**Motorised XY table for laser markers**

**Who needs it**
- Marking shops engrave trays and panels larger than one lens field. The lens is fixed, so the work must move, stop and be marked, tile by tile.

**What it must do**
- Bring every point of a 500 × 300 mm area under the lens axis.
- Carry 15 kg, centred or spread.
- Hold focus: 3 kg on a corner of the work surface may sink it by 0.5 mm at most.
- Move at 100 mm/s, reached within 0.05 s at full load.
- Return to a position within 0.05 mm, from either side.
- Keep its axes square within 0.2 mm over 300 mm.
- Report a missed move before the laser fires.
- Survive an axis running into its end at full motor force.

**What it must fit**
- Customers' fixtures: M6 threads on a 25 mm grid.
- The marker's bench: six M6 screws from below, at 300 mm pitch in two rows 50 mm apart, reaching 10 mm into the table. Two 5 mm pins stand 4 mm high in line with one row, 250 mm either side of its middle screw.
- The enclosure: everything, moving parts included, sweeps no more than 1,250 × 800 mm. The work surface is at most 220 mm above the bench.
- The cabinet: 48 V DC. Drivers and controls stay there, and its leads plug in at the rear without opening the table.

**Environment and care**
- Indoors. Engraving dust falls from above and must not land on the drive or guides.
- Routine greasing without removing covers.
- At most 35 kg, for two people to lift in.

**Business**
- 200 a year.
- Factory cost aim: €1,500, assembled. Processes and suppliers are open.

## Design

**What a fixed lens asks of the axes**

The lower axis carries the upper one, so it sets the drive. I allow 19 kg for moving parts, an estimate, plus 15 kg of work: 34 kg. Reaching 100 mm/s in 0.05 s means 2 m/s², or 68 N. Guide friction brings that to about 90 N.

With the upper carriage 150 mm off centre, some 23 kg tips the lower one: 23 × 9.81 × 0.15 = 34 N·m. On rails 96 mm apart, with two blocks each, that adds 176 N per block to 83 N of weight. At rest, each block sees under 300 N. Accelerating, with the mass 0.2 m above the guides, adds 34 × 2 × 0.2 / (2 × 0.09) = 76 N.

**Two crossed modules**

I could carry the upper axis on two parallel lower modules. That spreads the tipping load, but a size 15 block is rated at 14.7 kN, so a second module buys nothing. One module crosses another, both of one design: bodies 790 and 580 mm long, 150 mm wide.

The motors sit in line with the screws. Folding one back beside its body needs a belt and pulleys. On X it gains no room, because the plate already sweeps 1,100 mm. On Y the motor reaches 377 mm from centre and the plate 350 mm, so folding saves 27 mm of 727.

**Screw against belt**

A belt on a pulley of 60 mm a turn is cheaper. At 3,200 pulses a turn, one pulse is 19 µm, and belt stretch comes on top of that in a 50 µm allowance. A 16 × 5 mm ball screw gives 1.6 µm a pulse and needs 1,200 rpm.

Torque on X, at full acceleration:
- load: 90 N × 0.005 / (2π × 0.9) = 0.08 N·m;
- screw, rotor and coupling: 6.9 × 10⁻⁵ kg·m² × 2,513 rad/s² = 0.17 N·m;
- nut preload: about 0.035 N·m.

That makes 0.29 N·m. A 1.2 N·m NEMA 23 stepper should still give about 0.4 N·m at that speed on 48 V. Y has less mass and a shorter screw, and gets the same motor.

At low speed the motor can push 2π × 1.2 × 0.9 / 0.005 = 1,350 N. Even a plain 12 mm bar, 702 mm long and pinned at both ends, buckles only at 4.3 kN. The coupling takes 5 N·m. Held by its clamp alone, a hub could still slip on its shaft, so an M4 set screw in each hub also stands on a flat of the shaft. At 1.2 N·m the flat pushes on the edge of the screw's 2.5 mm tip with 1.2 / 0.00125 = 960 N, which 5.5 mm of thread holds easily, at 14 MPa of shear.

An encoder on the motor reports missed moves, but it cannot see play in the nut. A plain nut's 0.05 mm would use the whole repeatability allowance, so the nut is ordered with a light preload. A rolled C7 screw keeps the cost down. A preloaded pair of bearings holds its motor end, and the far bearing slides in its block as the screw warms.

**One extrusion for both bodies**

Milled from solid, the X body starts as 790 × 150 × 59 mm of aluminium, 19 kg, most of it cut away. At 400 bodies a year, one 6063 extrusion die for both lengths serves the cost aim better. It gives hollow ledges for the rails, ribs for the screw supports, screw ports for the end plates and a T-slot for the switches. Only the seats and underside are milled, from 0.5 mm of stock.

Two rails held by shoulders would fight each other. Only the master rail lies against one; the second has 0.3 mm of room and is tightened behind the moving carriage. Likewise, the nut floats 0.25 mm each way in its housing until its flange is screwed down.

**Getting the carriage past a closed cover**

A bellows would seal better, but it wears and costs more. I use a rigid extruded cover, 2.5 mm thick, resting on the end plates. The 6061 carriage reaches out through a slot on each side, and its wings rise round the cover with 1.5 mm of clearance. A 10 mm adapter plate bridges them. Dust from above lands on the cover; the side slots stay open, and wipers on nut and blocks must deal with the rest. The orders don't name them yet and must.

**Keeping the axes square**

Screws alone cannot do it. M6 in a 6.6 mm hole has 0.3 mm of room, and at 87 mm from the centre that lets the Y body turn by 1 mm over 300 mm. Dowels locate the adapter on the carriage and the Y body on the adapter, one in a hole and one in a slot each time. Both pairs of seats in the adapter are cut in one set-up. The adapter has the holes for the Y body and for the work plate, so one piece serves both axes.

**A plate thin enough to move**

The work plate is 600 × 400 mm, which leaves 50 mm round a 500 × 300 mm job for clamps. Its corner lies 244 mm from the adapter's corner. Taking a strip 200 mm wide, 3 kg there bends a 7.94 mm plate by 0.25 mm; 5 mm stock would bend by 1 mm. Ground tooling plate of 7.94 mm needs no facing. It weighs 5.0 kg and has 300 tapped M6 holes.

**Ends of travel**

Inductive switches sit on the body and a steel flag on the carriage, so nothing electrical rides on the upper carriage. They trip 6 mm past the travel. Polyurethane bumpers meet the carriage after 25 mm on X and 20 mm on Y. A stall puts 675 N on each of a pair. I expect about 2 mm of squeeze; metal meets after 5 mm.

**Cables**

Only Y's cables move. They roll in one chain of 16 links behind the base, with a 48 mm radius, ten times the thickest cable. The cables of both axes end at six panel sockets in a sheet steel box, facing the rear. X has GX16 sockets and Y has M12 ones, so neither takes the other's plugs. Were they alike, crossed plugs could start the wrong axis beside someone's hand. Another pin count in the same shell is less sure, because a plug with spare holes may still go on. Within an axis, only coding and pin count part the plugs, so every wrong pairing must be tried before release. The harness is made up and tested beforehand, then laid in from the side. Box, hood, flags and chain bracket are laser-cut and bent, which needs no tooling.

**Building and greasing**

The order is rails, motor-end bearing unit, carriage, screw, far bearing, coupling, end plates, motor, switches, cover and adapter. The connector box goes on next. The Y body is then screwed through its floor to the lower adapter, and the sequence repeats. Chain, sockets, hood and work plate come last.

A grease gun reaches the nut through an 18 mm hole in the far end plate. The blocks' angled nipples point up through the 13 mm side slots. They need a slim nozzle on a flexible hose, because a straight gun would strike the work plate or the upper module.

**Check against the brief**

- Area 500 × 300 mm: met, by as much travel; the switches trip 6 mm later.
- 15 kg: met, under 500 N a block in motion against 14.7 kN.
- Corner sag of 0.5 mm: to be tested. The plate gives 0.25 mm; with guides and adapter I expect 0.35 mm.
- 100 mm/s in 0.05 s: to be tested, 0.29 N·m needed against about 0.4.
- Return within 0.05 mm: to be tested; I expect 0.02 mm.
- Squareness of 0.2 mm: to be tested. Dowel play alone allows 0.11 mm.
- Missed moves reported: to be tested with the cabinet, whose drivers read lost steps from the encoders and must then hold the laser. A slipping coupling would go unseen, so set screws on flats lock both hubs to their shafts, besides the clamps.
- Full-force run into the end: to be tested from 100 mm/s, where 0.7 J of motion adds to the stall.
- Fixture grid: open. It has 300 M6 threads at 25 mm, but the plate's own screws fill eight places near the middle; I must ask the buyer whether fixtures need those. Bench pattern: met, with threads 13 mm deep for 10 mm of screw and seats at least 4.5 mm deep for the 4 mm pins.
- Swept room: met, 1,100 × 727 mm, or 1,154 × 749 mm on squeezed bumpers, of 1,250 × 800 mm. Height: met, 195 mm of 220 mm.
- 48 V and rear plugs: met; the torque is reckoned at 48 V, and all six sockets face the rear.
- Dust: met for what falls straight down, as the cover overhangs the walls' inner edges by 5 mm; fine dust that drifts in at the side slots is to be tested.
- Greasing with covers on: met for the nut, as a usual 15 mm coupler passes the 18 mm hole. To be tested for the blocks, where an 8 mm nozzle passes the carriage's wing with only about 0.5 mm to spare.
- 35 kg: to be weighed; I estimate 27 to 31 kg.
- €1,500: not costed; suppliers' prices must be added up first. Shared dies, the common adapter, the rolled screws and the stock plate serve it.

Weak spots I accept: the covers are not for leaning on. The screws that hold the Y body are reached only with its cover slid out. The C7 screw's lead error, about 0.05 mm in 300 mm, remains in absolute position; how closely tiles must meet is an open question to the buyer.

design.py (build123d, millimetres) builds the pieces and their assembly, and ends with product, the parts list, where each made piece names the folder of its shop programs. Its other words: bodies: what moves as one, the first standing still; joins: how the copies of a body hold; joints: a tree, each at 0 in the pose drawn; flexible: thin and springy; loops: pins that close a linkage; couples: gears, screws, belts and cables; cables: drawn only; order: each copy with the way it comes from, and how far; show: about six seconds of the product at work; stands: false if it is held, hung or bolted down; mounted: what a wall, door or bench holds; limp: a chain's hinge; in_place: wound, tied or threaded where it sits; carries: the load of its use; yearly: how many are made in a year; spec: the ratings, loads, sizes and flows of such a product; drives: what moves each axis; tools: tool points with their payload; unit: two parts of one bought reducer or screw. Part 1 of 3:

FILE: design.py
"""Motorized XY table for laser marking: two crossed ball screw modules, 500 x 300 travel, under a 600 x 400 fixture plate.

Both modules are one design in two lengths. In a module's own frame x runs toward the motor,
y toward the sensor duct and z up from the body's underside."""
import math
from collections import namedtuple

from build123d import *


# ---- Axes
X_LENGTH, Y_LENGTH = 790, 580  # bodies, between the end plates
X_STROKE, Y_STROKE = 500, 300
MODULE_W = 150
SIDE = MODULE_W / 2
AXIS_Z = 38  # screw and motor axis

# ---- Holes and fits
PITCH = {3: 0.5, 4: 0.7, 5: 0.8, 6: 1}
CORE = {3: 2.5, 4: 3.3, 5: 4.2, 6: 5}
CLEAR = {3: 3.4, 4: 4.5, 5: 5.5, 6: 6.6}
COUNTERBORE = {4: (8, 4.4), 5: (9.5, 5.4), 6: (11, 6.4)}  # diameter, depth
TAP_RUNOUT = 3  # pitches drilled past a blind thread
DRILL_POINT = 118
LEAD_IN, PIN_LEAD_IN = 0.5, 0.3
DOWEL_D, DOWEL_L = 5, 12  # ISO 2338
DOWEL_TIGHT, DOWEL_SLIP = 4.98, 5.02
DOWEL_DRILL, REAM_RUNOUT = 4.8, 0.8
DOWEL_IN = 8  # pressed this deep
DOWEL_ROOM = DOWEL_L - DOWEL_IN + 0.5  # blind hole for the end that stands out
DOWEL_SLOT_L, DOWEL_SLOT_W = 7, 5.03  # takes the second pin of a pair, whatever their pitch
SEAT_STOCK = 0.5  # extruded onto the faces that are milled
DIE_R = 0.5  # usual small corner of the extrusions

# ---- Profile rails, size 15, low blocks
RAIL_Y, RAIL_Z, RAIL_W, RAIL_H, RAIL_WAIST = 48, 34, 15, 12.5, 11
X_RAIL_L, Y_RAIL_L, RAIL_PITCH, RAIL_HEAD, RAIL_SINK = 710, 520, 60, 7.5, 5.3
RAIL_FLOAT = 0.3  # only the master rail, at -y, lies against its shoulder; the carriage draws the second one parallel
BLOCK_X, BLOCK_W, BLOCK_H, BLOCK_GAP = 45, 34, 24, 4.5
BLOCK_L, BLOCK_STEEL, BLOCK_HOLES, BLOCK_THREAD = 56.9, 39.9, 26, 7
BLOCK_NIPPLE, BLOCK_PLAY = 5.5, 0.1
BLOCK_NIPPLE_OUT, BLOCK_NIPPLE_RISE = 6, 30  # angled nipples, aimed through the slots between walls and cover
BLOCK_TOP, BLOCK_DATUM = RAIL_Z + BLOCK_H, RAIL_Y - BLOCK_W / 2

# ---- Body extrusion
WALL_H, BEVEL_Z, BEVEL_IN = 59, 51, 5
GROOVES = [(13, 1.6, 0.6), (28, 1.6, 0.6), (41, 2.6, 0.9)]  # height, width, depth
PORTS = [(38.5, 9), (59, 28)]  # screw ports for the end plates
WALL, FLOOR, PORT_SLIT, PORT_BOSS, PORT_THREAD = 3, 3.5, 2.2, 5, 14
CHANNEL_Y, TROUGH_Y, SHOULDER_H, REGISTER_H = 17, 37, 3, 2.5  # screw trough, and the channel between its two ribs
LEDGE_T, PAD_W, PAD_T, BOSS_Y, RIDGE_Y = 4, 9, 9, 54, 67  # hollow ledge under each rail
SLOT_Z, SLOT_OPEN, SLOT_WIDE, SLOT_LIP, SLOT_DEEP, SLOT_BOSS = 31, 5, 8.4, 1.8, 6.3, 13  # T-slot 5
BASE_PITCH, BASE_Y, BASE_PINS = 300, 25, 500  # X: six M6 and two locating holes in the underside
FOOT_X, FOOT_Y = 62.5, 61  # Y: four M6 through the floor

# ---- Cover extrusion
COVER_Z, COVER_T, CROWN_Y = 82, 2.5, 45
EAVE_Y, EAVE_Z, COVER_Y, COVER_LIP_Z = 67, 78, 72, 72
RIB_Y, RIB_W, RIB_H, RIB_PORT, RIB_SLIT = 15.5, 9, 6, 3.3, 1.8
COVER_SCREW_Y, COVER_PLAY = 30, 0.3  # without its four screws the cover slides out lengthwise
COVER_SINK = 6.72  # ISO 10642 M3

# ---- End plates
END_T, END_R, NOTCH_R = 10, 1.5, 2.5
END_H = COVER_Z - COVER_T
COVER_THREAD = 9
GUN_HOLE = 18  # in the far plate, for a grease gun on the ball nut's nipple

# ---- Sensor duct and its caps
DUCT_W, DUCT_H, DUCT_GAP, DUCT_R = 20, 54, 10.5, 1.5  # on X it lies behind the base
DUCT_SLOT, DUCT_SLOT_END = 4.5, 56  # a key reaches the switches through the slot
DUCT_T, DUCT_BRIDGE, DUCT_PLAY = 2, 40, 0.2
CAP_T, PLUG_L, PLUG_GRIP, DUCT_SCREW_Y, DUCT_THREAD = 3, 14, 6.5, 14, 7
PLUG_W, PLUG_H = DUCT_W - DUCT_T - DUCT_PLAY, DUCT_H - 2 * (DUCT_T + DUCT_PLAY)
CAP_SCREW = CAP_T + PLUG_L / 2  # from the body's end
X_DUCT_L, X_DUCT_HOLES = 210, 150  # one over each switch, clear of the connector box
Y_DUCT_L = Y_LENGTH - 2 * CAP_T
DUCT_NOTCH = (30, 14)  # in its lower flange, for the switch leads

# ---- Carriage and adapter plate
CARRIAGE_L, CARRIAGE_W = 150, 180
RUNNING_GAP = 1.5  # to wall and cover
CARRIAGE_T, BELLY_Y, BLOCK_FLOAT = 11, 65, 0.5  # only the master rail's blocks lie against their rib
WING_UNDER = WALL_H + RUNNING_GAP - BLOCK_TOP
WING_H = COVER_Z + RUNNING_GAP - BLOCK_TOP
WING_INNER = COVER_Y + RUNNING_GAP
WING_Y, WING_PITCH, WING_THREAD = 82, 40, 14
ADAPTER_T, ADAPTER_R = 10, 2
ADAPTER_Z = BLOCK_TOP + WING_H
MODULE_H = ADAPTER_Z + ADAPTER_T
ADAPTER_DOWELS = [(25, -50), (-25, 50)]

# ---- Work plate: M6 fixture grid
PLATE_L, PLATE_W, PLATE_R = 600, 400, 1
PLATE_T = 7.94  # ground tooling plate, used at its stock thickness
GRID, COLUMNS, ROWS = 25, 22, 14
PLATE_SINK = 13.44  # ISO 10642 M6, in eight places of the grid

# ---- Ball screw 16 x 5 and its nut
SCREW_D, SCREW_LEAD, FIXED_END, FLOATING_END = 16, 5, 70, 18  # shoulders from the body's ends
JOURNAL_D, JOURNAL_L, JOURNAL_THREAD, STUB_D, STUB_L = 12, 39, 14, 10, 15
TAIL_D, TAIL_L, CLIP_D, CLIP_T, CLIP_GROOVE = 10, 11, 9.6, 1, 1.1  # DIN 471 groove
NUT_D, NUT_L, FLANGE_D, FLANGE_T, FLANGE_FLATS, FLANGE_PCD = 28, 50, 48, 10, 40, 38
FLANGE_ANGLES = [0, 45, 135, 180, 225, 315]
FLANGE_X = -CARRIAGE_L / 2 - 1  # the flange, its screws and its nipple stand free beyond the carriage's far end
NIPPLE_THREAD, NIPPLE_AF, NIPPLE_H, NIPPLE_Z, GREASE_BORE = 5.5, 9, 12.5, 8, 3  # DIN 71412 C M6
HOUSING_W, HOUSING_L, HOUSING_R, HOUSING_THREAD, HOUSING_PLAY = 52, 40, 1, 12, 0.1
HOUSING_H = 2 * (BLOCK_TOP - AXIS_Z)
HOUSING_BORE = 28.5  # the nut finds the screw's axis before its flange is tightened
HOUSING_HOLES = (24, 42)  # along, across

# ---- Screw support units BK12 and BF12
SUPPORT_W, SUPPORT_H, SUPPORT_FOOT, SUPPORT_SHOULDER, SUPPORT_TOWER, SUPPORT_BOLTS = 60, 43, 25, 32.5, 34, 46
SUPPORT_R, SUPPORT_SINK, SUPPORT_PLAY = 1, 1.5, 0.1
SUPPORT_Z = AXIS_Z - SUPPORT_FOOT
FIXED_L, FIXED_BOLTS, FLOATING_L = 25, 13, 20
THRUST_D, THRUST_RACE, TAIL_BEARING_D, TAIL_RACE, BEARING_W = 28, 17.1, 26, 15.1, 8  # 7001 and 6000
FIXED_BORE, FLOATING_BORE = THRUST_D + 0.01, TAIL_BEARING_D + 0.02
SPACER_D, SPACER_BORE, SPACER_L, SEAL_D, SEAL_W = 15, 12.05, 5, 21, 3
RETAINER_T, RETAINER_R, RETAINER_HOLES, RETAINER_GAP, RETAINER_THREAD = 4, 3, 26, 0.3, 8
SPIGOT_D = THRUST_D - 0.05
SPIGOT_L = FIXED_L + RETAINER_GAP - SPACER_L - 2 * BEARING_W
LOCK_NUT_L, LOCK_NUT_AF, LOCK_NUT_D, LOCK_COLLAR_D, LOCK_COLLAR_L = 12, 19, 24, 18, 5

# ---- NEMA 23 closed-loop stepper
MOTOR_S, MOTOR_L, MOTOR_FRONT, MOTOR_REAR, MOTOR_CORNER, MOTOR_RELIEF = 56.4, 56, 5, 11, 4, 4.8
ENCODER_D, ENCODER_L = 50, 21
MOTOR_HOLES, PILOT_D, PILOT_H, PILOT_BORE = 47.14, 38.1, 1.6, 38.15  # NEMA 23 face
SHAFT_D, SHAFT_L, SHAFT_FLAT, ROTOR_D, AIR_GAP = 8, 21, 0.5, 36, 0.2
ENCODER_WALL, DISC_D, DISC_Z = 2, 30, 9
MOTOR_PLUG, MOTOR_PLUG_AT, MOTOR_PLUG_IN, MOTOR_PLUG_OUT, OUTLET_WALL = (19, 8.4), 33.5, 7, 8, 1.2  # the socket faces sideways, where a finger reaches it
LATCH_W, LATCH_T, LATCH_BARB, LATCH_ROOM = 5, 0.8, 0.4, 3

# ---- Jaw coupling 25 x 30
COUPLING_D, COUPLING_L, HUB_L, HUB_SLIT, SPIDER_BORE = 25, 30, 10, 1, 11
PINCH_Y, PINCH_SEAT, COUPLING_TURN = 8.5, 4, -30
SET_SCREW_L = 6  # M4: in the lock nut, and in each hub on a flat of its shaft

# ---- End stops and limit switches
MOTOR_STOP_Y, FAR_STOP_Y, STOP_Z = 12, 34, 64  # a pair on each end plate
POST_AF, POST_L, POST_STUD, POST_THREAD = 7, 30, 8, 8
BUMPER_D, BUMPER_TIP, BUMPER_H, BUMPER_STUD, BUMPER_PLATE = 15, 14, 15, 6, 1.5
SWITCH_W, SWITCH_T, SWITCH_UP, SWITCH_DOWN, SWITCH_GAP, SWITCH_TRIP = 10, 6, 19, 8, 1.3, 6
SLOT_NUT_RIB, SLOT_NUT_T = 0.8, 3.7
SHEET, BEND_R, SHEET_R = 1.52, 1.5, 2  # 16 gauge steel
OUTER_R = BEND_R + SHEET
FLAG_L, FLAG_H, FLAG_FOOT, FLAG_HOLES, FLAG_HOLE_IN = 30, 22, 12, 16, 8.3
FLAG_Y = SIDE + SWITCH_T + SWITCH_GAP + SHEET  # its outer face
FLAG_THREAD = 5.5

# ---- Harness: it lies outside the bodies, behind X and left of Y
MOTOR_CABLE, TRUNK_CABLE, SWITCH_CABLE, EARTH_WIRE = 4.8, 4, 3, 2.5  # the encoder cables are as thick as the motor cables
CABLE_BEND = 3.1  # radius, in diameters
CLIP_W, CLIP_SHEET, CLIP_LANES = 10, 0.8, (8.5, 13.5)  # two cables side by side, so far from the clip's screw
WALL_CLIPS, FLOOR_CLIP, FLOOR_SCREW_Y = [150, -45], 265, -23  # on the Y body
DISTRIBUTOR_L, DISTRIBUTOR_W, DISTRIBUTOR_T, DISTRIBUTOR_PORTS, DISTRIBUTOR_THREAD = 24, 32, 12, 18, 7
M8_THREAD, M8_RING, M8_PLUG_L = 6.5, 10, 28  # IEC 61076-2-104
RING_D, RING_HOLE, RING_T, RING_L, RING_BARREL, WASHER_T = 8, 4.3, 0.75, 11, 3.3, 0.5  # earth terminals
X_EARTH, Y_EARTH, EARTH_STUD_X, EARTH_STUD_Y, EARTH_STUD = 100, -200, 52, 56, 4

# ---- Cable chain and connector box, behind the base
LINK_PITCH, LINK_H, LINK_INNER, LINK_CHEEK, LINK_BAR, LINK_PIN, LINK_PLAY, LINK_BEND = 30, 15, 25, 1.8, 1.5, 5, 0.2, 36
LOWER_LINKS, BENT_LINKS, UPPER_LINKS = 5, 5, 6
CHAIN_X, CHAIN_Y, CHAIN_Z = -180, 130, SHEET + LINK_H / 2  # pivot of the fixed end
MOTOR_LANE, ENCODER_LANE, TRUNK_LANE, EARTH_LANE = 9, 3, -3, -9
ANCHOR_L, EAR_X, EAR_Y, EAR_T, EAR_W = 22, 15, 22, 3, 12
TONGUE_L, TIE_W, TIE_T = 10, 2.5, 1  # strain relief at both ends
BRACKET_SCREW_Z, BRACKET_THREAD = 30, 8.5
BRACKET_T, BRACKET_R = 2.66, 2.5  # 12 gauge steel
SHELF_W, SHELF_L, BRACKET_H, BRACKET_HOLES, WINDOW_W, WINDOW_H, WINDOW_IN = 74, 68, 34, 36, 28, 16, 36
BOX_X, BOX_L, BOX_W, BOX_H, BOX_LIP, BOX_TAB, BOX_TAB_W = -50, 170, 80, 48, 16, 38, 56
INLET_W, INLET_H = 12, 29  # notch in the hood for the X cables
SOCKET_Z, SOCKET_PITCH, SOCKET_HOLE, SOCKET_BACK, SOCKET_FRONT, SOCKET_PINS = 28, 26, 16.2, 12, 11.5, 7.6  # GX16 panel sockets, for X
M12_MOUNT, M12_FRONT, M12_PINS = 5, 13, 5.5  # M12 panel sockets, for Y, in the same holes
HOOD_HOLES, HOOD_HOLE, HOOD_HOLE_IN, HOOD_PLAY, CLINCH_HOLE, STUD_HOLE, STUD_L = 104, 4, 10, 0.5, 4.2, 3, 12
HOOD_L = BOX_L + 2 * (HOOD_PLAY + OUTER_R)
STANDOFF_AF, STANDOFF_L, STANDOFF_STUD, STANDOFF_THREAD = 8, DUCT_W - DUCT_T, 5.5, 9
STANDOFF_NECK = 1.5 * PITCH[4]
BOX_Y = SIDE + STANDOFF_L

LOW = (Align.CENTER, Align.CENTER, Align.MIN)
HIGH = (Align.CENTER, Align.CENTER, Align.MAX)

Module = namedtuple("Module", "name length stroke rail duct plug_side place fixed moving")
X = Module("X", X_LENGTH, X_STROKE, X_RAIL_L, X_DUCT_L, 1, Location(), "base", "x carriage")
Y = Module("Y", Y_LENGTH, Y_STROKE, Y_RAIL_L, Y_DUCT_L, -1, Location((0, 0, MODULE_H), (0, 0, -90)), "x carriage", "y carriage")


# ---------------------------------------------------------------- Hole patterns
def grid(dx, dy, nx=2, ny=2, x0=0, y0=0):
    return [(x0 + (i - (nx - 1) / 2) * dx, y0 + (j - (ny - 1) / 2) * dy) for j in range(ny) for i in range(nx)]


def rail_holes(m):
    return grid(RAIL_PITCH, 2 * RAIL_Y, math.ceil(m.rail / RAIL_PITCH))


def fixed_shoulder(m):
    return m.length / 2 - FIXED_END


def tail_bearing_x(m):
    return FLOATING_END - m.length / 2 - BEARING_W / 2


def support_holes(m):
    return grid(FIXED_BOLTS, SUPPORT_BOLTS, x0=fixed_shoulder(m) + FIXED_L / 2) + grid(0, SUPPORT_BOLTS, 1, x0=tail_bearing_x(m))


def duct_middles(m):
    return [s * (m.length - 2 * CAP_T - m.duct) / 2 for s in (1, -1)] if m is X else [0]


def cover_holes(m):
    return grid(m.length + END_T, 2 * COVER_SCREW_Y)


def switch_x(m):
    return m.stroke / 2 + SWITCH_TRIP + FLAG_L / 2


PORT_HOLES = [(s * y, z) for s in (-1, 1) for y, z in PORTS]
END_DOWELS = grid(SUPPORT_BOLTS, 0, ny=1, y0=SUPPORT_Z / 2)
MOTOR_SCREWS = grid(MOTOR_HOLES, MOTOR_HOLES, y0=AXIS_Z)
BLOCKS = grid(2 * BLOCK_X, 2 * RAIL_Y)
BLOCK_SCREWS = [p for x, y in BLOCKS for p in grid(BLOCK_HOLES, BLOCK_HOLES, x0=x, y0=y)]
HOUSING_SCREWS = grid(*HOUSING_HOLES, x0=FLANGE_X + HOUSING_L / 2)
FLANGE_SCREWS = [(FLANGE_PCD / 2 * math.cos(math.radians(a)), FLANGE_PCD / 2 * math.sin(math.radians(a))) for a in FLANGE_ANGLES]
RETAINER_SCREWS = grid(RETAINER_HOLES, RETAINER_HOLES)
WING_SCREWS = grid(WING_PITCH, 2 * WING_Y, 4)
WING_DOWELS = grid(0, 2 * WING_Y, 1)
FLAG_SCREWS = grid(FLAG_HOLES, 0, ny=1, y0=FLAG_Y - FLAG_HOLE_IN)
MOTOR_STOPS, FAR_STOPS = [grid(2 * y, 0, ny=1, y0=STOP_Z) for y in (MOTOR_STOP_Y, FAR_STOP_Y)]
GUN_AT = (0, AXIS_Z + FLANGE_FLATS / 2 + NIPPLE_Z)
X_FEET, Y_FEET = grid(BASE_PITCH, 2 * BASE_Y, 3), grid(2 * FOOT_X, 2 * FOOT_Y)
CROSS_SCREWS = [(y, x) for x, y in Y_FEET]
BASE_DOWELS = grid(BASE_PINS, 0, ny=1, y0=BASE_Y)
BODY_DOWELS = [(-y, x) for x, y in ADAPTER_DOWELS]
PLATE_DOWELS = [(y, -x) for x, y in ADAPTER_DOWELS]
PLATE_SCREWS = grid(3 * GRID, 5 * GRID) + grid(5 * GRID, 3 * GRID)
FIXTURE_HOLES = [p for p in grid(GRID, GRID, COLUMNS, ROWS) if p not in PLATE_SCREWS]
DUCT_FEET = [x + s * X_DUCT_HOLES / 2 for x in duct_middles(X) for s in (1, -1)]
BRACKET_SCREWS = [s * BRACKET_HOLES / 2 - CHAIN_Y for s in (-1, 1)]
WALL_SCREWS = [*WALL_CLIPS, *BRACKET_SCREWS, Y_EARTH]
DISTRIBUTOR_X = TRUNK_LANE - CHAIN_Y
DISTRIBUTOR_SCREWS = grid(2 * EAR_Y, 0, ny=1, x0=DISTRIBUTOR_X, y0=FLOOR_SCREW_Y)
SOCKETS = [x for x, _ in grid(SOCKET_PITCH, 0, 6, 1)]  # Y switches, Y encoder, Y motor, X motor, X encoder, X switches
BOX_SCREWS = [SOCKETS[0], SOCKETS[-1]]  # driven through the outer socket holes
HOOD_SCREWS = grid(HOOD_HOLES, 0, ny=1, y0=BOX_W - HOOD_HOLE_IN)
TAB_X = BOX_X - CHAIN_X - EAR_X  # the chain stands on one tab of the box, the X distributor on the other
BOX_STUDS = [p for s in (-1, 1) for p in grid(0, 2 * EAR_Y, 1, x0=s * TAB_X, y0=CHAIN_Y - BOX_Y)]
EARTH_STUDS = grid(2 * EARTH_STUD_X, 0, ny=1, y0=EARTH_STUD_Y)


def chain_headings(rolled=0):
    """Each link's angle from the lower run, when so many links have rolled from the lower run to the upper."""
    return [0] * (LOWER_LINKS - rolled) + [LINK_BEND * (k + 0.5) for k in range(BENT_LINKS)] + [180] * (UPPER_LINKS + rolled)


PIVOTS = [Vector(CHAIN_X, CHAIN_Y, CHAIN_Z)]
for heading in chain_headings():
    PIVOTS.append(PIVOTS[-1] + Vector(-LINK_PITCH, 0, 0).rotate(Axis.Y, heading))
SHELF_Z = PIVOTS[-1].Z - LINK_H / 2 - BRACKET_T  # underside of the chain bracket
SHELF_STUDS = grid(0, 2 * EAR_Y, 1, x0=PIVOTS[-1].X + EAR_X + SIDE)
BRACKET_HOLE_Z = MODULE_H + BRACKET_SCREW_Z - SHELF_Z


# ---------------------------------------------------------------- Features
def outline(points):
    """A sketch through corners (x, y) or (x, y, radius)."""
    corners = [p[:2] for p in points]
    clockwise = sum(a[0] * b[1] - a[1] * b[0] for a, b in zip(corners, corners[1:] + corners[:1])) < 0
    with BuildSketch() as shape:
        Polygon(*(corners[::-1] if clockwise else corners), align=None)
        for x, y, r in (p for p in points if len(p) == 3):
            fillet(shape.vertices().sort_by_distance((x, y, 0))[0], r)
    return shape.sketch


def both_sides(half):
    return half + [(-p[0], *p[1:]) for p in reversed(half)]


def turned(points):
    """A solid of revolution about z through (radius, z)."""
    with BuildPart() as solid:
        with BuildSketch(Plane.XZ):
            add(outline(points))
        revolve(axis=Axis.Z)
    return solid.part


def point_length(d):
    return d / 2 / math.tan(math.radians(DRILL_POINT / 2))


def tap_drill_depth(size, depth):
    return depth + TAP_RUNOUT * PITCH[size]


def tapped(size, depth):
    """A blind tapped hole at each active location."""
    r, bottom = CORE[size] / 2, tap_drill_depth(size, depth)
    add(turned([(0, 0), (size / 2, 0), (size / 2, -depth), (r, -depth), (r, -bottom), (0, -bottom - point_length(2 * r))]), mode=Mode.SUBTRACT)


def lead_in(d, size=LEAD_IN):
    """A 45 degree chamfer on the mouth of a hole at each active location."""
    Cone(d / 2, d / 2 + size, size, align=HIGH, mode=Mode.SUBTRACT)


def sunk(d, depth):
    """A flat-bottomed hole at each active location."""
    Cylinder(d / 2, depth, align=HIGH, mode=Mode.SUBTRACT)


def reamed(d, depth, runout=REAM_RUNOUT):
    """A blind dowel hole with its lead-in at each active location."""
    r, bottom = DOWEL_DRILL / 2, depth + runout
    add(turned([(0, 0), (r, 0), (r, -bottom), (0, -bottom - point_length(2 * r))]), mode=Mode.SUBTRACT)
    sunk(d, depth)
    lead_in(d, PIN_LEAD_IN)


def dowel_slot(pair, grow=0):
    """The slot for the second pin of a pair; it points at the first."""
    (x0, y0), (x1, y1) = pair
    with BuildSketch() as slot:
        with Locations((x1, y1)):
            SlotOverall(DOWEL_SLOT_L + 2 * grow, DOWEL_SLOT_W + 2 * grow, rotation=math.degrees(math.atan2(y1 - y0, x1 - x0)))
    return slot.sketch


def hole_and_slot(pair, depth=DOWEL_ROOM, runout=REAM_RUNOUT):
    """Seats for two standing dowels in the underside z = 0, with their lead-ins."""
    with Locations(*down(pair[:1], 0)):
        reamed(DOWEL_SLIP, depth + REAM_RUNOUT - runout, runout)
    extrude(dowel_slot(pair), amount=depth, mode=Mode.SUBTRACT)
    extrude(dowel_slot(pair, PIN_LEAD_IN), amount=PIN_LEAD_IN, taper=45, mode=Mode.SUBTRACT)


def counterbored(size, through):
    """A hole for a sunk ISO 4762 screw at each active location."""
    sunk(CLEAR[size], through)
    sunk(*COUNTERBORE[size])


def up(points, z):
    return [Location((x, y, z)) for x, y in points]


def down(points, z):
    return [Location((x, y, z), (180, 0, 0)) for x, y in points]


def along(x, y=0, z=AXIS_Z, way=1):
    """A piece's z along the module, toward the motor or away from it, and its y up."""
    return Plane((x, y, z), x_dir=(0, way, 0), z_dir=(way, 0, 0)).location


def across(x, y, z, way=1):
    """A piece's z along +y or -y, and its y up."""
    return Plane((x, y, z), x_dir=(-way, 0, 0), z_dir=(0, way, 0)).location


# ---------------------------------------------------------------- Extrusions
def body_section():
    """As extruded: a channel with two hollow ledges for the rails and two ribs for the screw supports."""
    s, r, inner = SEAT_STOCK, DIE_R, SIDE - WALL
    edge, register, pad = RAIL_Y - RAIL_W / 2, SUPPORT_W / 2 - s, RAIL_Y + RAIL_W / 2 + s
    (low_y, low_z), (high_y, high_z) = PORTS
    boss_top, boss_under, ledge_top, ledge_under = SLOT_Z + SLOT_BOSS / 2, SLOT_Z - SLOT_BOSS / 2 - s, RAIL_Z - 1, RAIL_Z - LEDGE_T
    half = [(SIDE, -s, r), (SIDE, BEVEL_Z, 2), (SIDE - BEVEL_IN, WALL_H, 1), (inner - BEVEL_IN, WALL_H, r), (inner - BEVEL_IN, WALL_H - 1.5, r),
            (inner, BEVEL_Z - 1.5, 2), (inner, boss_top, 1), (RIDGE_Y, boss_top, 1), (RIDGE_Y, ledge_top, 1), (pad, ledge_top, r), (pad, RAIL_Z + s, r),
            (edge + s, RAIL_Z + s, r), (edge + s, RAIL_Z + SHOULDER_H, r), (TROUGH_Y, RAIL_Z + SHOULDER_H, 1), (TROUGH_Y, SUPPORT_Z + REGISTER_H, 1),
            (register, SUPPORT_Z + REGISTER_H, 1), (register, SUPPORT_Z + s, r), (CHANNEL_Y, SUPPORT_Z + s, 1), (CHANNEL_Y, FLOOR, 2)]
    cell = [(low_y + PORT_BOSS, FLOOR, 1), (inner, FLOOR, 1), (inner, boss_under, 1), (BOSS_Y, boss_under, 1),
            (RAIL_Y + PAD_W / 2, RAIL_Z - PAD_T, 1), (RAIL_Y - PAD_W / 2, RAIL_Z - PAD_T, 1),
            (RAIL_Y - PAD_W / 2, ledge_under, 1), (TROUGH_Y + WALL, ledge_under, 1), (TROUGH_Y + WALL, low_z + PORT_BOSS, 1), (low_y + PORT_BOSS, low_z + PORT_BOSS, 2)]
    with BuildSketch() as hollow:
        add(outline(cell))
        with Locations(*PORTS):
            Circle(CORE[5] / 2)
        with Locations((low_y + PORT_BOSS, low_z), Location((high_y, high_z - PORT_BOSS), 90)):
            Rectangle(2 * PORT_BOSS, PORT_SLIT)
    with BuildSketch() as section:
        add(outline(both_sides(half)))
        add(hollow.sketch, mode=Mode.SUBTRACT)
        add(hollow.sketch.mirror(Plane.YZ), mode=Mode.SUBTRACT)
        for z, width, depth in GROOVES:
            with Locations(*[(y, z) for y in (-SIDE, SIDE) if y < 0 or abs(z - SLOT_Z) > SLOT_OPEN]):
                RectangleRounded(2 * depth, width, 0.4, mode=Mode.SUBTRACT)
        with Locations((SIDE, SLOT_Z)):
            Rectangle(SLOT_DEEP, SLOT_OPEN, mode=Mode.SUBTRACT)
        with Locations((SIDE - (SLOT_LIP + SLOT_DEEP) / 2, SLOT_Z)):
            RectangleRounded(SLOT_DEEP - SLOT_LIP, SLOT_WIDE, 0.2, mode=Mode.SUBTRACT)
    return section.sketch


def module_body(m):
    with BuildPart() as body:
        with BuildSketch(Plane.YZ) as section:
            add(body_section())
            # milled in one clamping each: the underside; the rail seats and the register for the supports
            Rectangle(MODULE_W, 2 * SEAT_STOCK, align=(Align.CENTER, Align.MAX), mode=Mode.SUBTRACT)
            with Locations((-RAIL_Y - 1, RAIL_Z), (RAIL_Y + 1 - RAIL_FLOAT, RAIL_Z)):
                Rectangle(RAIL_W + 2, RAIL_H, align=(Align.CENTER, Align.MIN), mode=Mode.SUBTRACT)
            with Locations((0, SUPPORT_Z)):
                Rectangle(SUPPORT_W + SUPPORT_PLAY, SUPPORT_FOOT, align=(Align.CENTER, Align.MIN), mode=Mode.SUBTRACT)
        extrude(section.sketch, amount=m.length / 2, both=True)
        with Locations(*[along(way * m.length / 2, y, z, way) for way in (-1, 1) for y, z in PORT_HOLES]):
            sunk(5, PORT_THREAD)
        with Locations(*[along(m.length / 2, y, z) for y, z in END_DOWELS]):
            reamed(DOWEL_TIGHT, DOWEL_IN + REAM_RUNOUT, runout=0)
        with Locations(*up(rail_holes(m), RAIL_Z)):
            sunk(4, PAD_T)
        with Locations(*up(support_holes(m), SUPPORT_Z)):
            sunk(6, SUPPORT_Z)
        if m is X:
            with Locations(*down(X_FEET, 0)):
                sunk(6, SUPPORT_Z)
            hole_and_slot(BASE_DOWELS, runout=0)
        else:
            with Locations(*up(Y_FEET, RAIL_Z)):
                sunk(COUNTERBORE[6][0], RAIL_Z - FLOOR)
                sunk(CLEAR[6], RAIL_Z)
            hole_and_slot(BODY_DOWELS)
            with Locations(*[across(x, -SIDE, BRACKET_SCREW_Z, -1) for x in WALL_SCREWS], *down([(FLOOR_CLIP, FLOOR_SCREW_Y)], 0)):
                tapped(4, BRACKET_THREAD)
            with Locations(*down(DISTRIBUTOR_SCREWS, 0)):
                tapped(3, DISTRIBUTOR_THREAD)
    return body.part


def make_x_body():
    return module_body(X)


def make_y_body():
    return module_body(Y)


# The cover's underside, from the crown's edge out to the lip; the end plates follow it.
UNDER_COVER = [(CROWN_Y - 0.2, END_H), (EAVE_Y - 1.2, EAVE_Z - 2.3), (COVER_Y - COVER_T, COVER_LIP_Z)]


def cover_section():
    crown, eave, lip = UNDER_COVER
    near, far, under = RIB_Y - RIB_W / 2, RIB_Y + RIB_W / 2, END_H - RIB_H
    half = [(near, END_H, DIE_R), (near, under, NOTCH_R), (far, under, NOTCH_R), (far, END_H, DIE_R), (*crown, 5), (*eave, 2), (*lip, DIE_R),
            (COVER_Y, COVER_LIP_Z, DIE_R), (COVER_Y, EAVE_Z - (COVER_Y - EAVE_Y), DIE_R), (EAVE_Y, EAVE_Z, 4), (CROWN_Y, COVER_Z, 8)]
    with BuildSketch() as section:
        add(outline(both_sides(half)))
        with Locations(*grid(2 * RIB_Y, 0, ny=1, y0=END_H - RIB_PORT / 2 - DIE_R)):
            Circle(RIB_PORT / 2, mode=Mode.SUBTRACT)
            Rectangle(RIB_SLIT, RIB_H, align=(Align.CENTER, Align.MAX), mode=Mode.SUBTRACT)
    return section.sketch


def module_cover(m):
    with BuildPart() as cover:
        with BuildSketch(Plane.YZ):
            add(cover_section())
        extrude(amount=m.length / 2 + END_T, both=True)
        with Locations(*up(cover_holes(m), COVER_Z)):
            CounterSinkHole(CLEAR[3] / 2, COVER_SINK / 2, COVER_T, counter_sink_angle=90)
    return cover.part


def make_x_cover():
    return module_cover(X)


def make_y_cover():
    return module_cover(Y)


def duct_section():
    """A channel open toward the body, about the T-slot's mouth; the short upper flange leaves a gap for the flag."""
    top, inner, r = DUCT_H / 2, DUCT_W - DUCT_T, DIE_R
    return outline([(DUCT_PLAY, -top, r), (DUCT_W, -top, DUCT_R), (DUCT_W, top, DUCT_R), (DUCT_GAP, top, r), (DUCT_GAP, PLUG_H / 2, r),
                    (inner, PLUG_H / 2, r), (inner, DUCT_T - top, r), (DUCT_PLAY, DUCT_T - top, r)])


def duct_slots(m):
    """Centres of the two ends of each slot."""
    far = m.duct / 2 + CAP_T - DUCT_SLOT_END - DUCT_SLOT / 2
    return [(-far, far)] if m is X else [(s * (DUCT_BRIDGE + DUCT_SLOT) / 2, s * far) for s in (-1, 1)]


def duct_holes(m):
    return grid(m.duct - PLUG_L, 0, ny=1, y0=DUCT_SCREW_Y)


def module_duct(m):
    with BuildPart() as duct:
        with BuildSketch(Plane.YZ):
            add(duct_section())
        extrude(amount=m.duct / 2, both=True)
        with BuildSketch(Plane.XZ.offset(-DUCT_W)):
            for a, b in duct_slots(m):
                with Locations(((a + b) / 2, 0)):
                    SlotCenterToCenter(abs(b - a), DUCT_SLOT)
        extrude(amount=DUCT_T, mode=Mode.SUBTRACT)
        with Locations(*up(duct_holes(m), DUCT_H / 2)):
            sunk(CLEAR[3], 2 * DUCT_T)
        if m is X:
            with Locations(*[across(s * X_DUCT_HOLES / 2, DUCT_W, 0) for s in (-1, 1)]):
                sunk(CLEAR[4], DUCT_T)
        else:
            with Locations((DISTRIBUTOR_X, 0, -DUCT_H / 2)):
                Box(*DUCT_NOTCH, DUCT_T, align=(Align.CENTER, Align.MIN, Align.MIN), mode=Mode.SUBTRACT)
    return duct.part


def make_x_sensor_duct():
    return module_duct(X)


def make_y_sensor_duct():
    return module_duct(Y)


def carriage_section():
    """As extruded, about the seat of the blocks: two raised wings, and below two ribs that locate the nut housing and the master rail's blocks."""
    s, r, wing = SEAT_STOCK, DIE_R, CARRIAGE_W / 2
    near, far = HOUSING_W / 2 - s, BLOCK_DATUM + s
    return outline(both_sides([(near, -s, r), (near, -SHOULDER_H, 1), (far, -SHOULDER_H, 1), (far, -s, r), (BELLY_Y, -s, r), (BELLY_Y, WING_UNDER, 1),
                               (wing, WING_UNDER, 1), (wing, WING_H + s, r), (WING_INNER, WING_H + s, r), (WING_INNER, CARRIAGE_T, 1.5)]))


# From and to across the underside: master rail's blocks, nut housing, second rail's blocks
CARRIAGE_SEATS = [(-SIDE, -BLOCK_DATUM), (-(HOUSING_W + HOUSING_PLAY) / 2, (HOUSING_W + HOUSING_PLAY) / 2), (BLOCK_DATUM - BLOCK_FLOAT, SIDE)]


def make_carriage():
    with BuildPart() as carriage:
        with BuildSketch(Plane.YZ):
            add(carriage_section())
            for a, b in CARRIAGE_SEATS:
                with Locations((a, 0)):
                    Rectangle(b - a, 2 * SHOULDER_H, align=(Align.MIN, Align.MAX), mode=Mode.SUBTRACT)
            with Locations((0, WING_H)):
                Rectangle(CARRIAGE_W, 2 * SEAT_STOCK, align=(Align.CENTER, Align.MIN), mode=Mode.SUBTRACT)
        extrude(amount=CARRIAGE_L / 2, both=True)
        with Locations(*up(BLOCK_SCREWS, CARRIAGE_T)):
            counterbored(4, CARRIAGE_T)
        with Locations(*up(HOUSING_SCREWS, CARRIAGE_T)):
            counterbored(5, CARRIAGE_T)
        with Locations(*up(WING_SCREWS, WING_H)):
            tapped(6, WING_THREAD)
        with Locations(*up(WING_DOWELS, WING_H)):
            reamed(DOWEL_TIGHT, DOWEL_IN)
        with Locations(*down(FLAG_SCREWS, WING_UNDER)):
            tapped(3, FLAG_THREAD)
    return carriage.part


# ---------------------------------------------------------------- Milled pieces
def end_plate_outline():
    (crown_y, _), (eave_y, eave_z), (lip_y, lip_z) = UNDER_COVER
    p = COVER_PLAY
    near, far, under = RIB_Y - RIB_W / 2 - p, RIB_Y + RIB_W / 2 + p, END_H - RIB_H - p
    return outline(both_sides([(SIDE, 0, END_R), (SIDE, lip_z - p, END_R), (lip_y, lip_z - p, NOTCH_R), (eave_y, eave_z - p, 3), (crown_y - 2, END_H, 5),
                               (far, END_H, 1), (far, under, NOTCH_R), (near, under, NOTCH_R), (near, END_H, 1)]))


def end_plate(stops):
    """z = 0 seats on the body."""
    with BuildPart() as plate:
        extrude(end_plate_outline(), amount=END_T)
        with Locations(*up(PORT_HOLES, END_T)):
            counterbored(5, END_T)
        with Locations(*up(stops, END_T)):
            sunk(4, END_T)
        with Locations(*[across(s * COVER_SCREW_Y, END_H, END_T / 2) for s in (-1, 1)]):
            tapped(3, COVER_THREAD)
    return plate.part


def make_far_end_plate():
    with BuildPart() as plate:
        add(end_plate(FAR_STOPS))
        with Locations(*up([GUN_AT], END_T)):
            sunk(GUN_HOLE, END_T)
            lead_in(GUN_HOLE)
    return plate.part


def make_motor_end_plate():
    with BuildPart() as plate:
        add(end_plate(MOTOR_STOPS))
        with Locations((0, AXIS_Z, END_T)):
            sunk(PILOT_BORE, END_T)
            lead_in(PILOT_BORE)
        with Locations(*up(MOTOR_SCREWS, END_T)):
            sunk(4, END_T)
        hole_and_slot(END_DOWELS)
    return plate.part


def duct_cap_outline(width, height):
    return outline([(0, -height / 2, DIE_R), (width, -height / 2, DUCT_R), (width, height / 2, DUCT_R), (0, height / 2, DIE_R)])


def make_duct_cap():
    """A flange that closes the duct and a plug that carries it; x = 0 lies on the body's side."""
    with BuildPart() as cap:
        extrude(duct_cap_outline(DUCT_W, DUCT_H), amount=CAP_T)
        extrude(duct_cap_outline(PLUG_W, PLUG_H), amount=CAP_T + PLUG_L)
        with Locations(along(PLUG_W, 0, CAP_SCREW)):
            sunk(CLEAR[4], PLUG_W)
            sunk(COUNTERBORE[4][0], PLUG_W - PLUG_GRIP)
        with Locations(*[across(DUCT_SCREW_Y, s * PLUG_H / 2, CAP_SCREW, s) for s in (-1, 1)]):
            tapped(3, DUCT_THREAD)
    return cap.part


def make_adapter_plate():
    """Bridges the cover. It has the holes for the Y body and for the work plate, so that one piece serves both axes."""
    with BuildPart() as plate:
        with BuildSketch():
            RectangleRounded(CARRIAGE_L, CARRIAGE_W, ADAPTER_R)
        extrude(amount=ADAPTER_T)
        with Locations(*up(WING_SCREWS, ADAPTER_T)):
            counterbored(6, ADAPTER_T)
        with Locations(*up(CROSS_SCREWS + PLATE_SCREWS, ADAPTER_T)):
            sunk(6, ADAPTER_T)
        with Locations(*up(ADAPTER_DOWELS, ADAPTER_T)):
            sunk(DOWEL_TIGHT, ADAPTER_T)
            lead_in(DOWEL_TIGHT, PIN_LEAD_IN)
        hole_and_slot(WING_DOWELS, ADAPTER_T)
    return plate.part


def make_work_plate():
    with BuildPart() as plate:
        with BuildSketch():
            RectangleRounded(PLATE_L, PLATE_W, PLATE_R)
        extrude(amount=PLATE_T)
        with Locations(*up(PLATE_SCREWS, PLATE_T)):
            CounterSinkHole(CLEAR[6] / 2, PLATE_SINK / 2, counter_sink_angle=90)
        hole_and_slot(PLATE_DOWELS, runout=0)
        with Locations(*up(FIXTURE_HOLES, PLATE_T)):
            sunk(6, PLATE_T)
    return plate.part


def make_nut_housing():
    """About the screw's axis; the nut's flange seats on z = 0, the carriage on +y."""
    with BuildPart() as housing:
        with BuildSketch():
            RectangleRounded(HOUSING_W, HOUSING_H, HOUSING_R)
        extrude(amount=-HOUSING_L)
        sunk(HOUSING_BORE, HOUSING_L)
        lead_in(HOUSING_BORE)
        with Locations(*up(FLANGE_SCREWS, 0)):
            tapped(5, HOUSING_THREAD)
        with Locations(*[across(y, HOUSING_H / 2, FLANGE_X - x) for x, y in HOUSING_SCREWS]):
            tapped(5, HOUSING_THREAD)
    return housing.part


# ---------------------------------------------------------------- Sheet metal
def angle_section(a, b, t=SHEET, r=BEND_R):
    """Bent sheet with its outer corner at the origin and legs to x = a and y = b."""
    sx, sy = math.copysign(t, a), math.copysign(t, b)
    return outline([(0, 0, r + t), (a, 0), (a, sy), (sx, sy, r), (sx, b), (0, b)])


def make_switch_flag():
    with BuildPart() as flag:
        with BuildSketch(Plane.YZ):
            add(angle_section(-FLAG_FOOT, -FLAG_H))
        extrude(amount=FLAG_L / 2, both=True)
        fillet(flag.edges().filter_by(Axis.Y).group_by(Axis.Z)[0] + flag.edges().filter_by(Axis.Z).group_by(Axis.Y)[0], SHEET_R)
        with Locations(*up(grid(FLAG_HOLES, 0, ny=1, y0=-FLAG_HOLE_IN), 0)):
            sunk(CLEAR[3], SHEET)
    return flag.part


def make_chain_bracket():
    """A shelf for the chain's moving end, on the Y body's wall; the switch cable and its socket come up through the window."""
    with BuildPart() as bracket:
        with BuildSketch(Plane.XZ):
            add(angle_section(-SHELF_L, BRACKET_H, BRACKET_T, BRACKET_R))
        extrude(amount=SHELF_W / 2, both=True)
        fillet(bracket.edges().filter_by(Axis.X).group_by(Axis.Z)[-1] + bracket.edges().filter_by(Axis.Z).group_by(Axis.X)[0], SHEET_R)
        Box(2 * WINDOW_IN, WINDOW_W, WINDOW_H, align=LOW, mode=Mode.SUBTRACT)
        with Locations(*[along(0, s * BRACKET_HOLES / 2, BRACKET_HOLE_Z) for s in (-1, 1)]):
            sunk(CLEAR[4], BRACKET_T)
        with Locations(*up(SHELF_STUDS, BRACKET_T)):
            sunk(STUD_HOLE, BRACKET_T)
    return bracket.part


def make_connector_box():
    """A channel: y = 0 lies on two standoffs, the far wall takes the sockets, and the floor has a tab at each end."""
    t, w, h = SHEET, BOX_W, BOX_H
    with BuildPart() as box:
        with BuildSketch(Plane.YZ):
            add(outline([(0, h), (0, 0, OUTER_R), (w, 0, OUTER_R), (w, h, OUTER_R), (w - BOX_LIP, h), (w - BOX_LIP, h - t),
                         (w - t, h - t, BEND_R), (w - t, t, BEND_R), (t, t, BEND_R), (t, h)]))
        extrude(amount=BOX_L / 2, both=True)
        with BuildSketch():
            with Locations((0, CHAIN_Y - BOX_Y)):
                RectangleRounded(BOX_L + 2 * BOX_TAB, BOX_TAB_W, SHEET_R)
        extrude(amount=t)
        with Locations(*[across(x, w, SOCKET_Z) for x in SOCKETS]):
            sunk(SOCKET_HOLE, t)
        with Locations(*[across(x, t, SLOT_Z) for x in BOX_SCREWS]):
            sunk(CLEAR[4], t)
        with Locations(*up(EARTH_STUDS, t)):
            sunk(EARTH_STUD, t)
        with Locations(*up(HOOD_SCREWS, h)):
            sunk(CLINCH_HOLE, t)
        with Locations(*up(BOX_STUDS, t)):
            sunk(STUD_HOLE, t)
    return box.part


def make_connector_hood():
    """Its notches are open below, so that it goes on over the laid cables."""
    t, end, top, hem = SHEET, HOOD_L / 2, BOX_H + SHEET, SHEET + HOOD_PLAY
    with BuildPart() as hood:
        with BuildSketch(Plane.XZ):
            add(outline(both_sides([(end - t, top - t, BEND_R), (end - t, hem), (end, hem), (end, top, OUTER_R)])))
        extrude(amount=-BOX_W)
        with BuildSketch(Plane.YZ):
            with Locations((CHAIN_Y - BOX_Y, 0)):
                RectangleRounded(WINDOW_W, 2 * WINDOW_H, SHEET_R)
        extrude(amount=end, both=True, mode=Mode.SUBTRACT)
        with BuildSketch(Plane.YZ):
            RectangleRounded(2 * INLET_W, 2 * INLET_H, SHEET_R)
        extrude(amount=end, mode=Mode.SUBTRACT)
        with Locations(*up(HOOD_SCREWS, top)):
            sunk(HOOD_HOLE, t)
    return hood.part


# ---------------------------------------------------------------- Bought: guides and screws
def rail_section(play=0):
    w, n, h = RAIL_W / 2 + play, RAIL_WAIST / 2 + play, RAIL_H
    return outline(both_sides([(w - 0.5, 0), (w, 0.5), (w, 0.4 * h), (n, 0.54 * h), (n, 0.66 * h), (w, 0.8 * h), (w, h - 0.7 + play), (w - 0.7, h + play)]))


def make_rail(m):
    with BuildPart() as rail:
        with BuildSketch(Plane.YZ):
            add(rail_section())
        extrude(amount=m.rail / 2, both=True)
        with Locations(*[(x, 0, RAIL_H) for x, y in rail_holes(m) if y > 0]):
            CounterBoreHole(CLEAR[4] / 2, RAIL_HEAD / 2, RAIL_SINK)
    return rail.part


def make_guide_block():
    with BuildPart() as block:
        with BuildSketch(Plane.YZ) as section:
            with Locations((0, (BLOCK_H + BLOCK_GAP) / 2)):
                Rectangle(BLOCK_W, BLOCK_H - BLOCK_GAP)
            chamfer(section.vertices(), LEAD_IN)
            add(rail_section(BLOCK_PLAY), mode=Mode.SUBTRACT)
        extrude(amount=BLOCK_STEEL / 2, both=True)
        with Locations(*up(grid(BLOCK_HOLES, BLOCK_HOLES), BLOCK_H)):
            sunk(4, BLOCK_THREAD)
    return block.part


BLOCK_NIPPLE_AT = along(BLOCK_L / 2, 0, BLOCK_H - BLOCK_NIPPLE)


def make_block_return_caps():
    with BuildPart() as caps:
        with BuildSketch(Plane.YZ.offset(BLOCK_STEEL / 2), Plane.YZ.offset(-BLOCK_L / 2)):
            with Locations((0, (BLOCK_H - 1 + BLOCK_GAP) / 2)):
                RectangleRounded(BLOCK_W - 1, BLOCK_H - 1 - BLOCK_GAP, 1.5)
            add(rail_section(BLOCK_PLAY), mode=Mode.SUBTRACT)
        extrude(amount=(BLOCK_L - BLOCK_STEEL) / 2)
        with Locations(BLOCK_NIPPLE_AT):
            sunk(4, 4)
    return caps.part


def make_block_nipple():
    """Its thread lies below z = 0, and its head points to +x."""
    with BuildPart() as nipple:
        Box(6, 6, BLOCK_NIPPLE_OUT + 3, align=LOW)
        Cylinder(2, 4, align=HIGH)
        with Locations(along(3, 0, BLOCK_NIPPLE_OUT)):
            add(turned([(0, 0), (2.3, 0), (1.6, 1), (1.6, 2), (2.3, 2.8), (1.2, 4.5), (0, 4.5)]))
    return nipple.part


def thread_length(m):
    return m.length - FIXED_END - FLOATING_END


def make_ball_screw(m):
    """The shoulder for the fixed bearing lies on z = 0, the drive end above it."""
    end, stub, tip = -thread_length(m), JOURNAL_L + STUB_L, -thread_length(m) - TAIL_L
    groove, c = end - BEARING_W, LEAD_IN
    r, journal, drive, tail = SCREW_D / 2, JOURNAL_D / 2, STUB_D / 2, TAIL_D / 2
    bare = turned([(0, stub), (drive - c, stub), (drive, stub - c), (drive, JOURNAL_L), (journal - c, JOURNAL_L), (journal, JOURNAL_L - c), (journal, 0),
                   (r - c, 0), (r, -c), (r, end + c), (r - c, end), (tail, end), (tail, groove), (CLIP_D / 2, groove), (CLIP_D / 2, groove - CLIP_GROOVE),
                   (tail, groove - CLIP_GROOVE), (tail, tip + c), (tail - c, tip), (0, tip)])
    with BuildPart() as screw:
        add(bare)
        with Locations((0, STUB_D - SHAFT_FLAT, stub)):  # a flat for the coupling's set screw
            Box(STUB_D, STUB_D, STUB_L - 1, align=HIGH, mode=Mode.SUBTRACT)
    return screw.part


OIL_HOLE_AT = across(0, FLANGE_FLATS / 2, FLANGE_T / 2)


def make_ball_nut():
    with BuildPart() as nut:
        with BuildSketch():
            Circle(FLANGE_D / 2)
            Rectangle(FLANGE_D + 1, FLANGE_FLATS, mode=Mode.INTERSECT)
            with Locations(*FLANGE_SCREWS):
                Circle(CLEAR[5] / 2, mode=Mode.SUBTRACT)
        extrude(amount=FLANGE_T)
        Cylinder(NUT_D / 2, NUT_L - FLANGE_T, align=HIGH)
        chamfer(nut.edges().sort_by(Axis.Z)[0], 0.8)
        Hole(SCREW_D / 2)
        with Locations(OIL_HOLE_AT):
            sunk(6, NIPPLE_THREAD + 2)
            sunk(GREASE_BORE, FLANGE_FLATS / 2)
    return nut.part


def make_grease_nipple():
    """Its thread lies below z = 0, and its head points to +x."""
    with BuildPart() as nipple:
        with BuildSketch():
            RegularPolygon(NIPPLE_AF / 2, 6, major_radius=False, rotation=30)
        extrude(amount=NIPPLE_H)
        Cylinder(3, NIPPLE_THREAD, align=HIGH)
        with Locations(along(NIPPLE_AF / 2, 0, NIPPLE_Z)):
            add(turned([(0, -2), (3, -2), (3, 0), (2.45, 1.4), (2.45, 2.8), (3.25, 3.8), (3.25, 4.9), (1.6, 7.5), (0, 7.5)]))
        with Locations((0, 0, NIPPLE_Z)):
            sunk(2.5, NIPPLE_Z + NIPPLE_THREAD)
    return nipple.part


def support_block(length, bolts):
    """A pillow block about the screw's axis, its foot toward -y, with bolt holes at the given z."""
    shoulder = SUPPORT_SHOULDER - SUPPORT_FOOT
    with BuildPart() as block:
        with BuildSketch():
            with Locations((0, SUPPORT_H / 2 - SUPPORT_FOOT)):
                RectangleRounded(SUPPORT_W, SUPPORT_H, SUPPORT_R)
            with Locations(*grid(SUPPORT_W, 0, ny=1, y0=shoulder)):
                Rectangle(SUPPORT_W - SUPPORT_TOWER, SUPPORT_H, align=(Align.CENTER, Align.MIN), mode=Mode.SUBTRACT)
        extrude(amount=length)
        with Locations(*[across(s * SUPPORT_BOLTS / 2, shoulder, z) for s in (-1, 1) for z in bolts]):
            sunk(CLEAR[6], SUPPORT_SHOULDER)
            sunk(COUNTERBORE[6][0], SUPPORT_SINK)
    return block.part


def make_fixed_support():
    with BuildPart() as support:
        add(support_block(FIXED_L, [(FIXED_L + s * FIXED_BOLTS) / 2 for s in (-1, 1)]))
        with Locations((0, 0, FIXED_L)):
            sunk(SEAL_D, FIXED_L)
            sunk(FIXED_BORE, FIXED_L - SPACER_L)
            lead_in(FIXED_BORE)
        with Locations(*down([(0, 0)], 0)):
            lead_in(SEAL_D)
        with Locations(*up(RETAINER_SCREWS, FIXED_L)):
            tapped(3, RETAINER_THREAD)
    return support.part


def make_floating_support():
    with BuildPart() as support:
        add(support_block(FLOATING_L, [FLOATING_L / 2]))
        with Locations((0, 0, FLOATING_L), *down([(0, 0)], 0)):
            sunk(FLOATING_BORE, FLOATING_L / 2)
            lead_in(FLOATING_BORE)
    return support.part


def make_bearing_cap():
    """Its spigot, from z = 0, presses the outer rings while the flange stays clear of the support."""
    top = SPIGOT_L + RETAINER_T
    with BuildPart() as cap:
        Cylinder(SPIGOT_D / 2, SPIGOT_L, align=LOW)
        chamfer(cap.edges().sort_by(Axis.Z)[0], PIN_LEAD_IN)
        with BuildSketch(Plane.XY.offset(SPIGOT_L)):
            RectangleRounded(SUPPORT_TOWER, SUPPORT_TOWER, RETAINER_R)
        extrude(amount=RETAINER_T)
        with Locations(*down([(0, 0)], 0)):
            sunk(SEAL_D, top)
            lead_in(SEAL_D)
        with Locations(*up(RETAINER_SCREWS, top)):
            sunk(CLEAR[3], RETAINER_T)
    return cap.part


def make_bearing_spacer():
    with BuildPart() as spacer:
        Cylinder(SPACER_D / 2, SPACER_L, align=LOW)
        chamfer(spacer.edges().filter_by(GeomType.CIRCLE), PIN_LEAD_IN)
        Hole(SPACER_BORE / 2)
    return spacer.part


def make_bearing_ring(bore, outside, rows=1):
    with BuildPart() as ring:
        Cylinder(outside / 2, rows * BEARING_W, align=LOW)
        Hole(bore / 2)
        chamfer(ring.edges().filter_by(GeomType.CIRCLE), 0.2)
    return ring.part


def make_shaft_seal():
    lip, rim = SPACER_D / 2, SEAL_D / 2
    return turned([(lip + 0.6, 0), (rim, 0), (rim, SEAL_W), (rim - 1, SEAL_W), (rim - 1, 1), (lip + 1.2, 1), (lip + 0.6, SEAL_W), (lip, SEAL_W), (lip, SEAL_W - 1)])


SET_SCREW_AT = Rot(0, 0, 45) * across(0, LOCK_NUT_D / 2, (LOCK_COLLAR_L + LOCK_NUT_L) / 2)

def make_lock_nut():
    with BuildPart() as nut:
        Cylinder(LOCK_COLLAR_D / 2, LOCK_COLLAR_L, align=LOW)
        with BuildSketch(Plane.XY.offset(LOCK_COLLAR_L)):
            Rectangle(LOCK_NUT_AF, LOCK_NUT_AF)
            Circle(LOCK_NUT_D / 2, mode=Mode.INTERSECT)
        extrude(amount=LOCK_NUT_L - LOCK_COLLAR_L)
        Hole(JOURNAL_D / 2)
        with Locations(SET_SCREW_AT):
            sunk(4, LOCK_NUT_D / 2)
    return nut.part


def make_circlip():
    with BuildPart() as clip:
        with BuildSketch():
            with Locations((0, 0.4)):
                Circle(CLIP_D / 2 + 1.4)
            with Locations((0, -5.5)):
                RectangleRounded(8.4, 4.6, 1)
            Circle(CLIP_D / 2, mode=Mode.SUBTRACT)
            Rectangle(2.4, CLIP_D, align=(Align.CENTER, Align.MAX), mode=Mode.SUBTRACT)
            with Locations((-2.7, -6), (2.7, -6)):
                Circle(0.75, mode=Mode.SUBTRACT)
        extrude(amount=CLIP_T)
    return clip.part


# ---------------------------------------------------------------- Bought: motor and coupling
def jaws(angles):
    """Sectors of 60 degrees, between the spider's core and the coupling's rim."""
    with BuildSketch() as sectors:
        for a in angles:
            add(outline([(0, 0), *[(COUPLING_D * math.cos(math.radians(a + b)), COUPLING_D * math.sin(math.radians(a + b))) for b in (-30, 30)]]))
        Circle(COUPLING_D / 2, mode=Mode.INTERSECT)
        Circle(SPIDER_BORE / 2 + 1.5, mode=Mode.SUBTRACT)
    return sectors.sketch


PINCH_AT = across(PINCH_Y, PINCH_SEAT, HUB_L / 2)
HUB_SCREW_AT = Rot(0, 0, -COUPLING_TURN) * across(0, COUPLING_D / 2, HUB_L / 2)  # upright in the module, between the stop posts


def make_coupling_hub(bore, way):
    """A slit clamping hub from z = 0 to HUB_L, with two jaws above it (way 1) or below (way -1)."""
    with BuildPart() as hub:
        Cylinder(COUPLING_D / 2, HUB_L, align=LOW)
        Hole(bore / 2)
        Box(COUPLING_D, HUB_SLIT, HUB_L, align=(Align.MIN, Align.CENTER, Align.MIN), mode=Mode.SUBTRACT)
        with Locations(PINCH_AT):
            sunk(3, COUPLING_D)
            sunk(CLEAR[3], PINCH_SEAT)
            Cylinder(3, COUPLING_D, align=LOW, mode=Mode.SUBTRACT)
        with Locations(HUB_SCREW_AT * Pos(0, 0, 1)):
            sunk(4, COUPLING_D / 2)
        with BuildSketch(Plane.XY.offset(HUB_L if way > 0 else 0)):
            add(jaws([45 * way, 45 * way + 180]))
        extrude(amount=way * (COUPLING_L - 2 * HUB_L - 1))
    return hub.part


def make_coupling_spider():
    with BuildPart() as spider:
        with BuildSketch():
            Circle(COUPLING_D / 2 - 0.2)
            Circle(SPIDER_BORE / 2, mode=Mode.SUBTRACT)
            add(jaws([45, 135, 225, 315]), mode=Mode.SUBTRACT)
        extrude(amount=COUPLING_L - 2 * HUB_L)
    return spider.part


def motor_section():
    """The square case, its corners cut back for the flange screws."""
    with BuildSketch() as section:
        Rectangle(MOTOR_S, MOTOR_S)
        with GridLocations(MOTOR_HOLES + 2 * MOTOR_RELIEF, MOTOR_HOLES + 2 * MOTOR_RELIEF, 2, 2):
            RectangleRounded(4 * MOTOR_RELIEF, 4 * MOTOR_RELIEF, MOTOR_RELIEF, mode=Mode.SUBTRACT)
        fillet([v for v in section.vertices() if max(abs(v.X), abs(v.Y)) > MOTOR_S / 2 - 0.01], 1.5)
    return section.sketch


def make_motor_flange():
    """The motor's face lies on z = 0 and its shaft points to +z."""
    with BuildPart() as flange:
        with BuildSketch():
            RectangleRounded(MOTOR_S, MOTOR_S, MOTOR_CORNER)
            with GridLocations(MOTOR_HOLES, MOTOR_HOLES, 2, 2):
                Circle(2.5, mode=Mode.SUBTRACT)
        extrude(amount=-MOTOR_FRONT)
        Cylinder(PILOT_D / 2, PILOT_H, align=LOW)
        Hole(SHAFT_D / 2 + 0.05)
    return flange.part


def make_motor_stator():
    with BuildPart() as stator:
        with BuildSketch(Plane.XY.offset(-MOTOR_FRONT)):
            add(motor_section())
            Circle(ROTOR_D / 2 + AIR_GAP, mode=Mode.SUBTRACT)
        extrude(amount=MOTOR_FRONT + MOTOR_REAR - MOTOR_L)
    return stator.part


PLUG_TIP = MOTOR_REAR - MOTOR_L - MOTOR_PLUG_IN
PLUG_SIDE = -MOTOR_PLUG_AT - MOTOR_PLUG[1] / 2  # the face that carries the latch


def on_latch(length, out=0):
    """A point (y, z) on the latch's outer face, so far from the plug's tip."""
    return PLUG_SIDE - LATCH_T - LATCH_ROOM * length / (MOTOR_PLUG_IN + MOTOR_PLUG_OUT) - out, PLUG_TIP + length


def plug_body():
    """Two bevelled corners key the plug."""
    with BuildPart() as plug:
        with BuildSketch(Plane.XY.offset(PLUG_TIP)) as section:
            with Locations((0, -MOTOR_PLUG_AT)):
                Rectangle(*MOTOR_PLUG)
            chamfer(section.vertices().group_by(Axis.Y)[0], 1.5)
        extrude(amount=MOTOR_PLUG_IN + MOTOR_PLUG_OUT)
    return plug.part


LATCH_ROOF = on_latch(MOTOR_PLUG_IN)[0]
LATCH_CATCH = MOTOR_PLUG_IN - 1  # from the plug's tip


def make_motor_plug():
    """Takes the motor and encoder cables. Its latch rises from the tip, and a finger presses the free end."""
    length = MOTOR_PLUG_IN + MOTOR_PLUG_OUT
    with BuildPart() as plug:
        add(plug_body())
        with BuildSketch(Plane.YZ):
            add(outline([(PLUG_SIDE, PLUG_TIP), on_latch(0), on_latch(LATCH_CATCH - 2), (LATCH_ROOF - LATCH_BARB, PLUG_TIP + LATCH_CATCH), on_latch(LATCH_CATCH),
                         on_latch(length), on_latch(length, -LATCH_T), on_latch(1, -LATCH_T), (PLUG_SIDE, PLUG_TIP + 1)]))
        extrude(amount=LATCH_W / 2, both=True)
    return plug.part
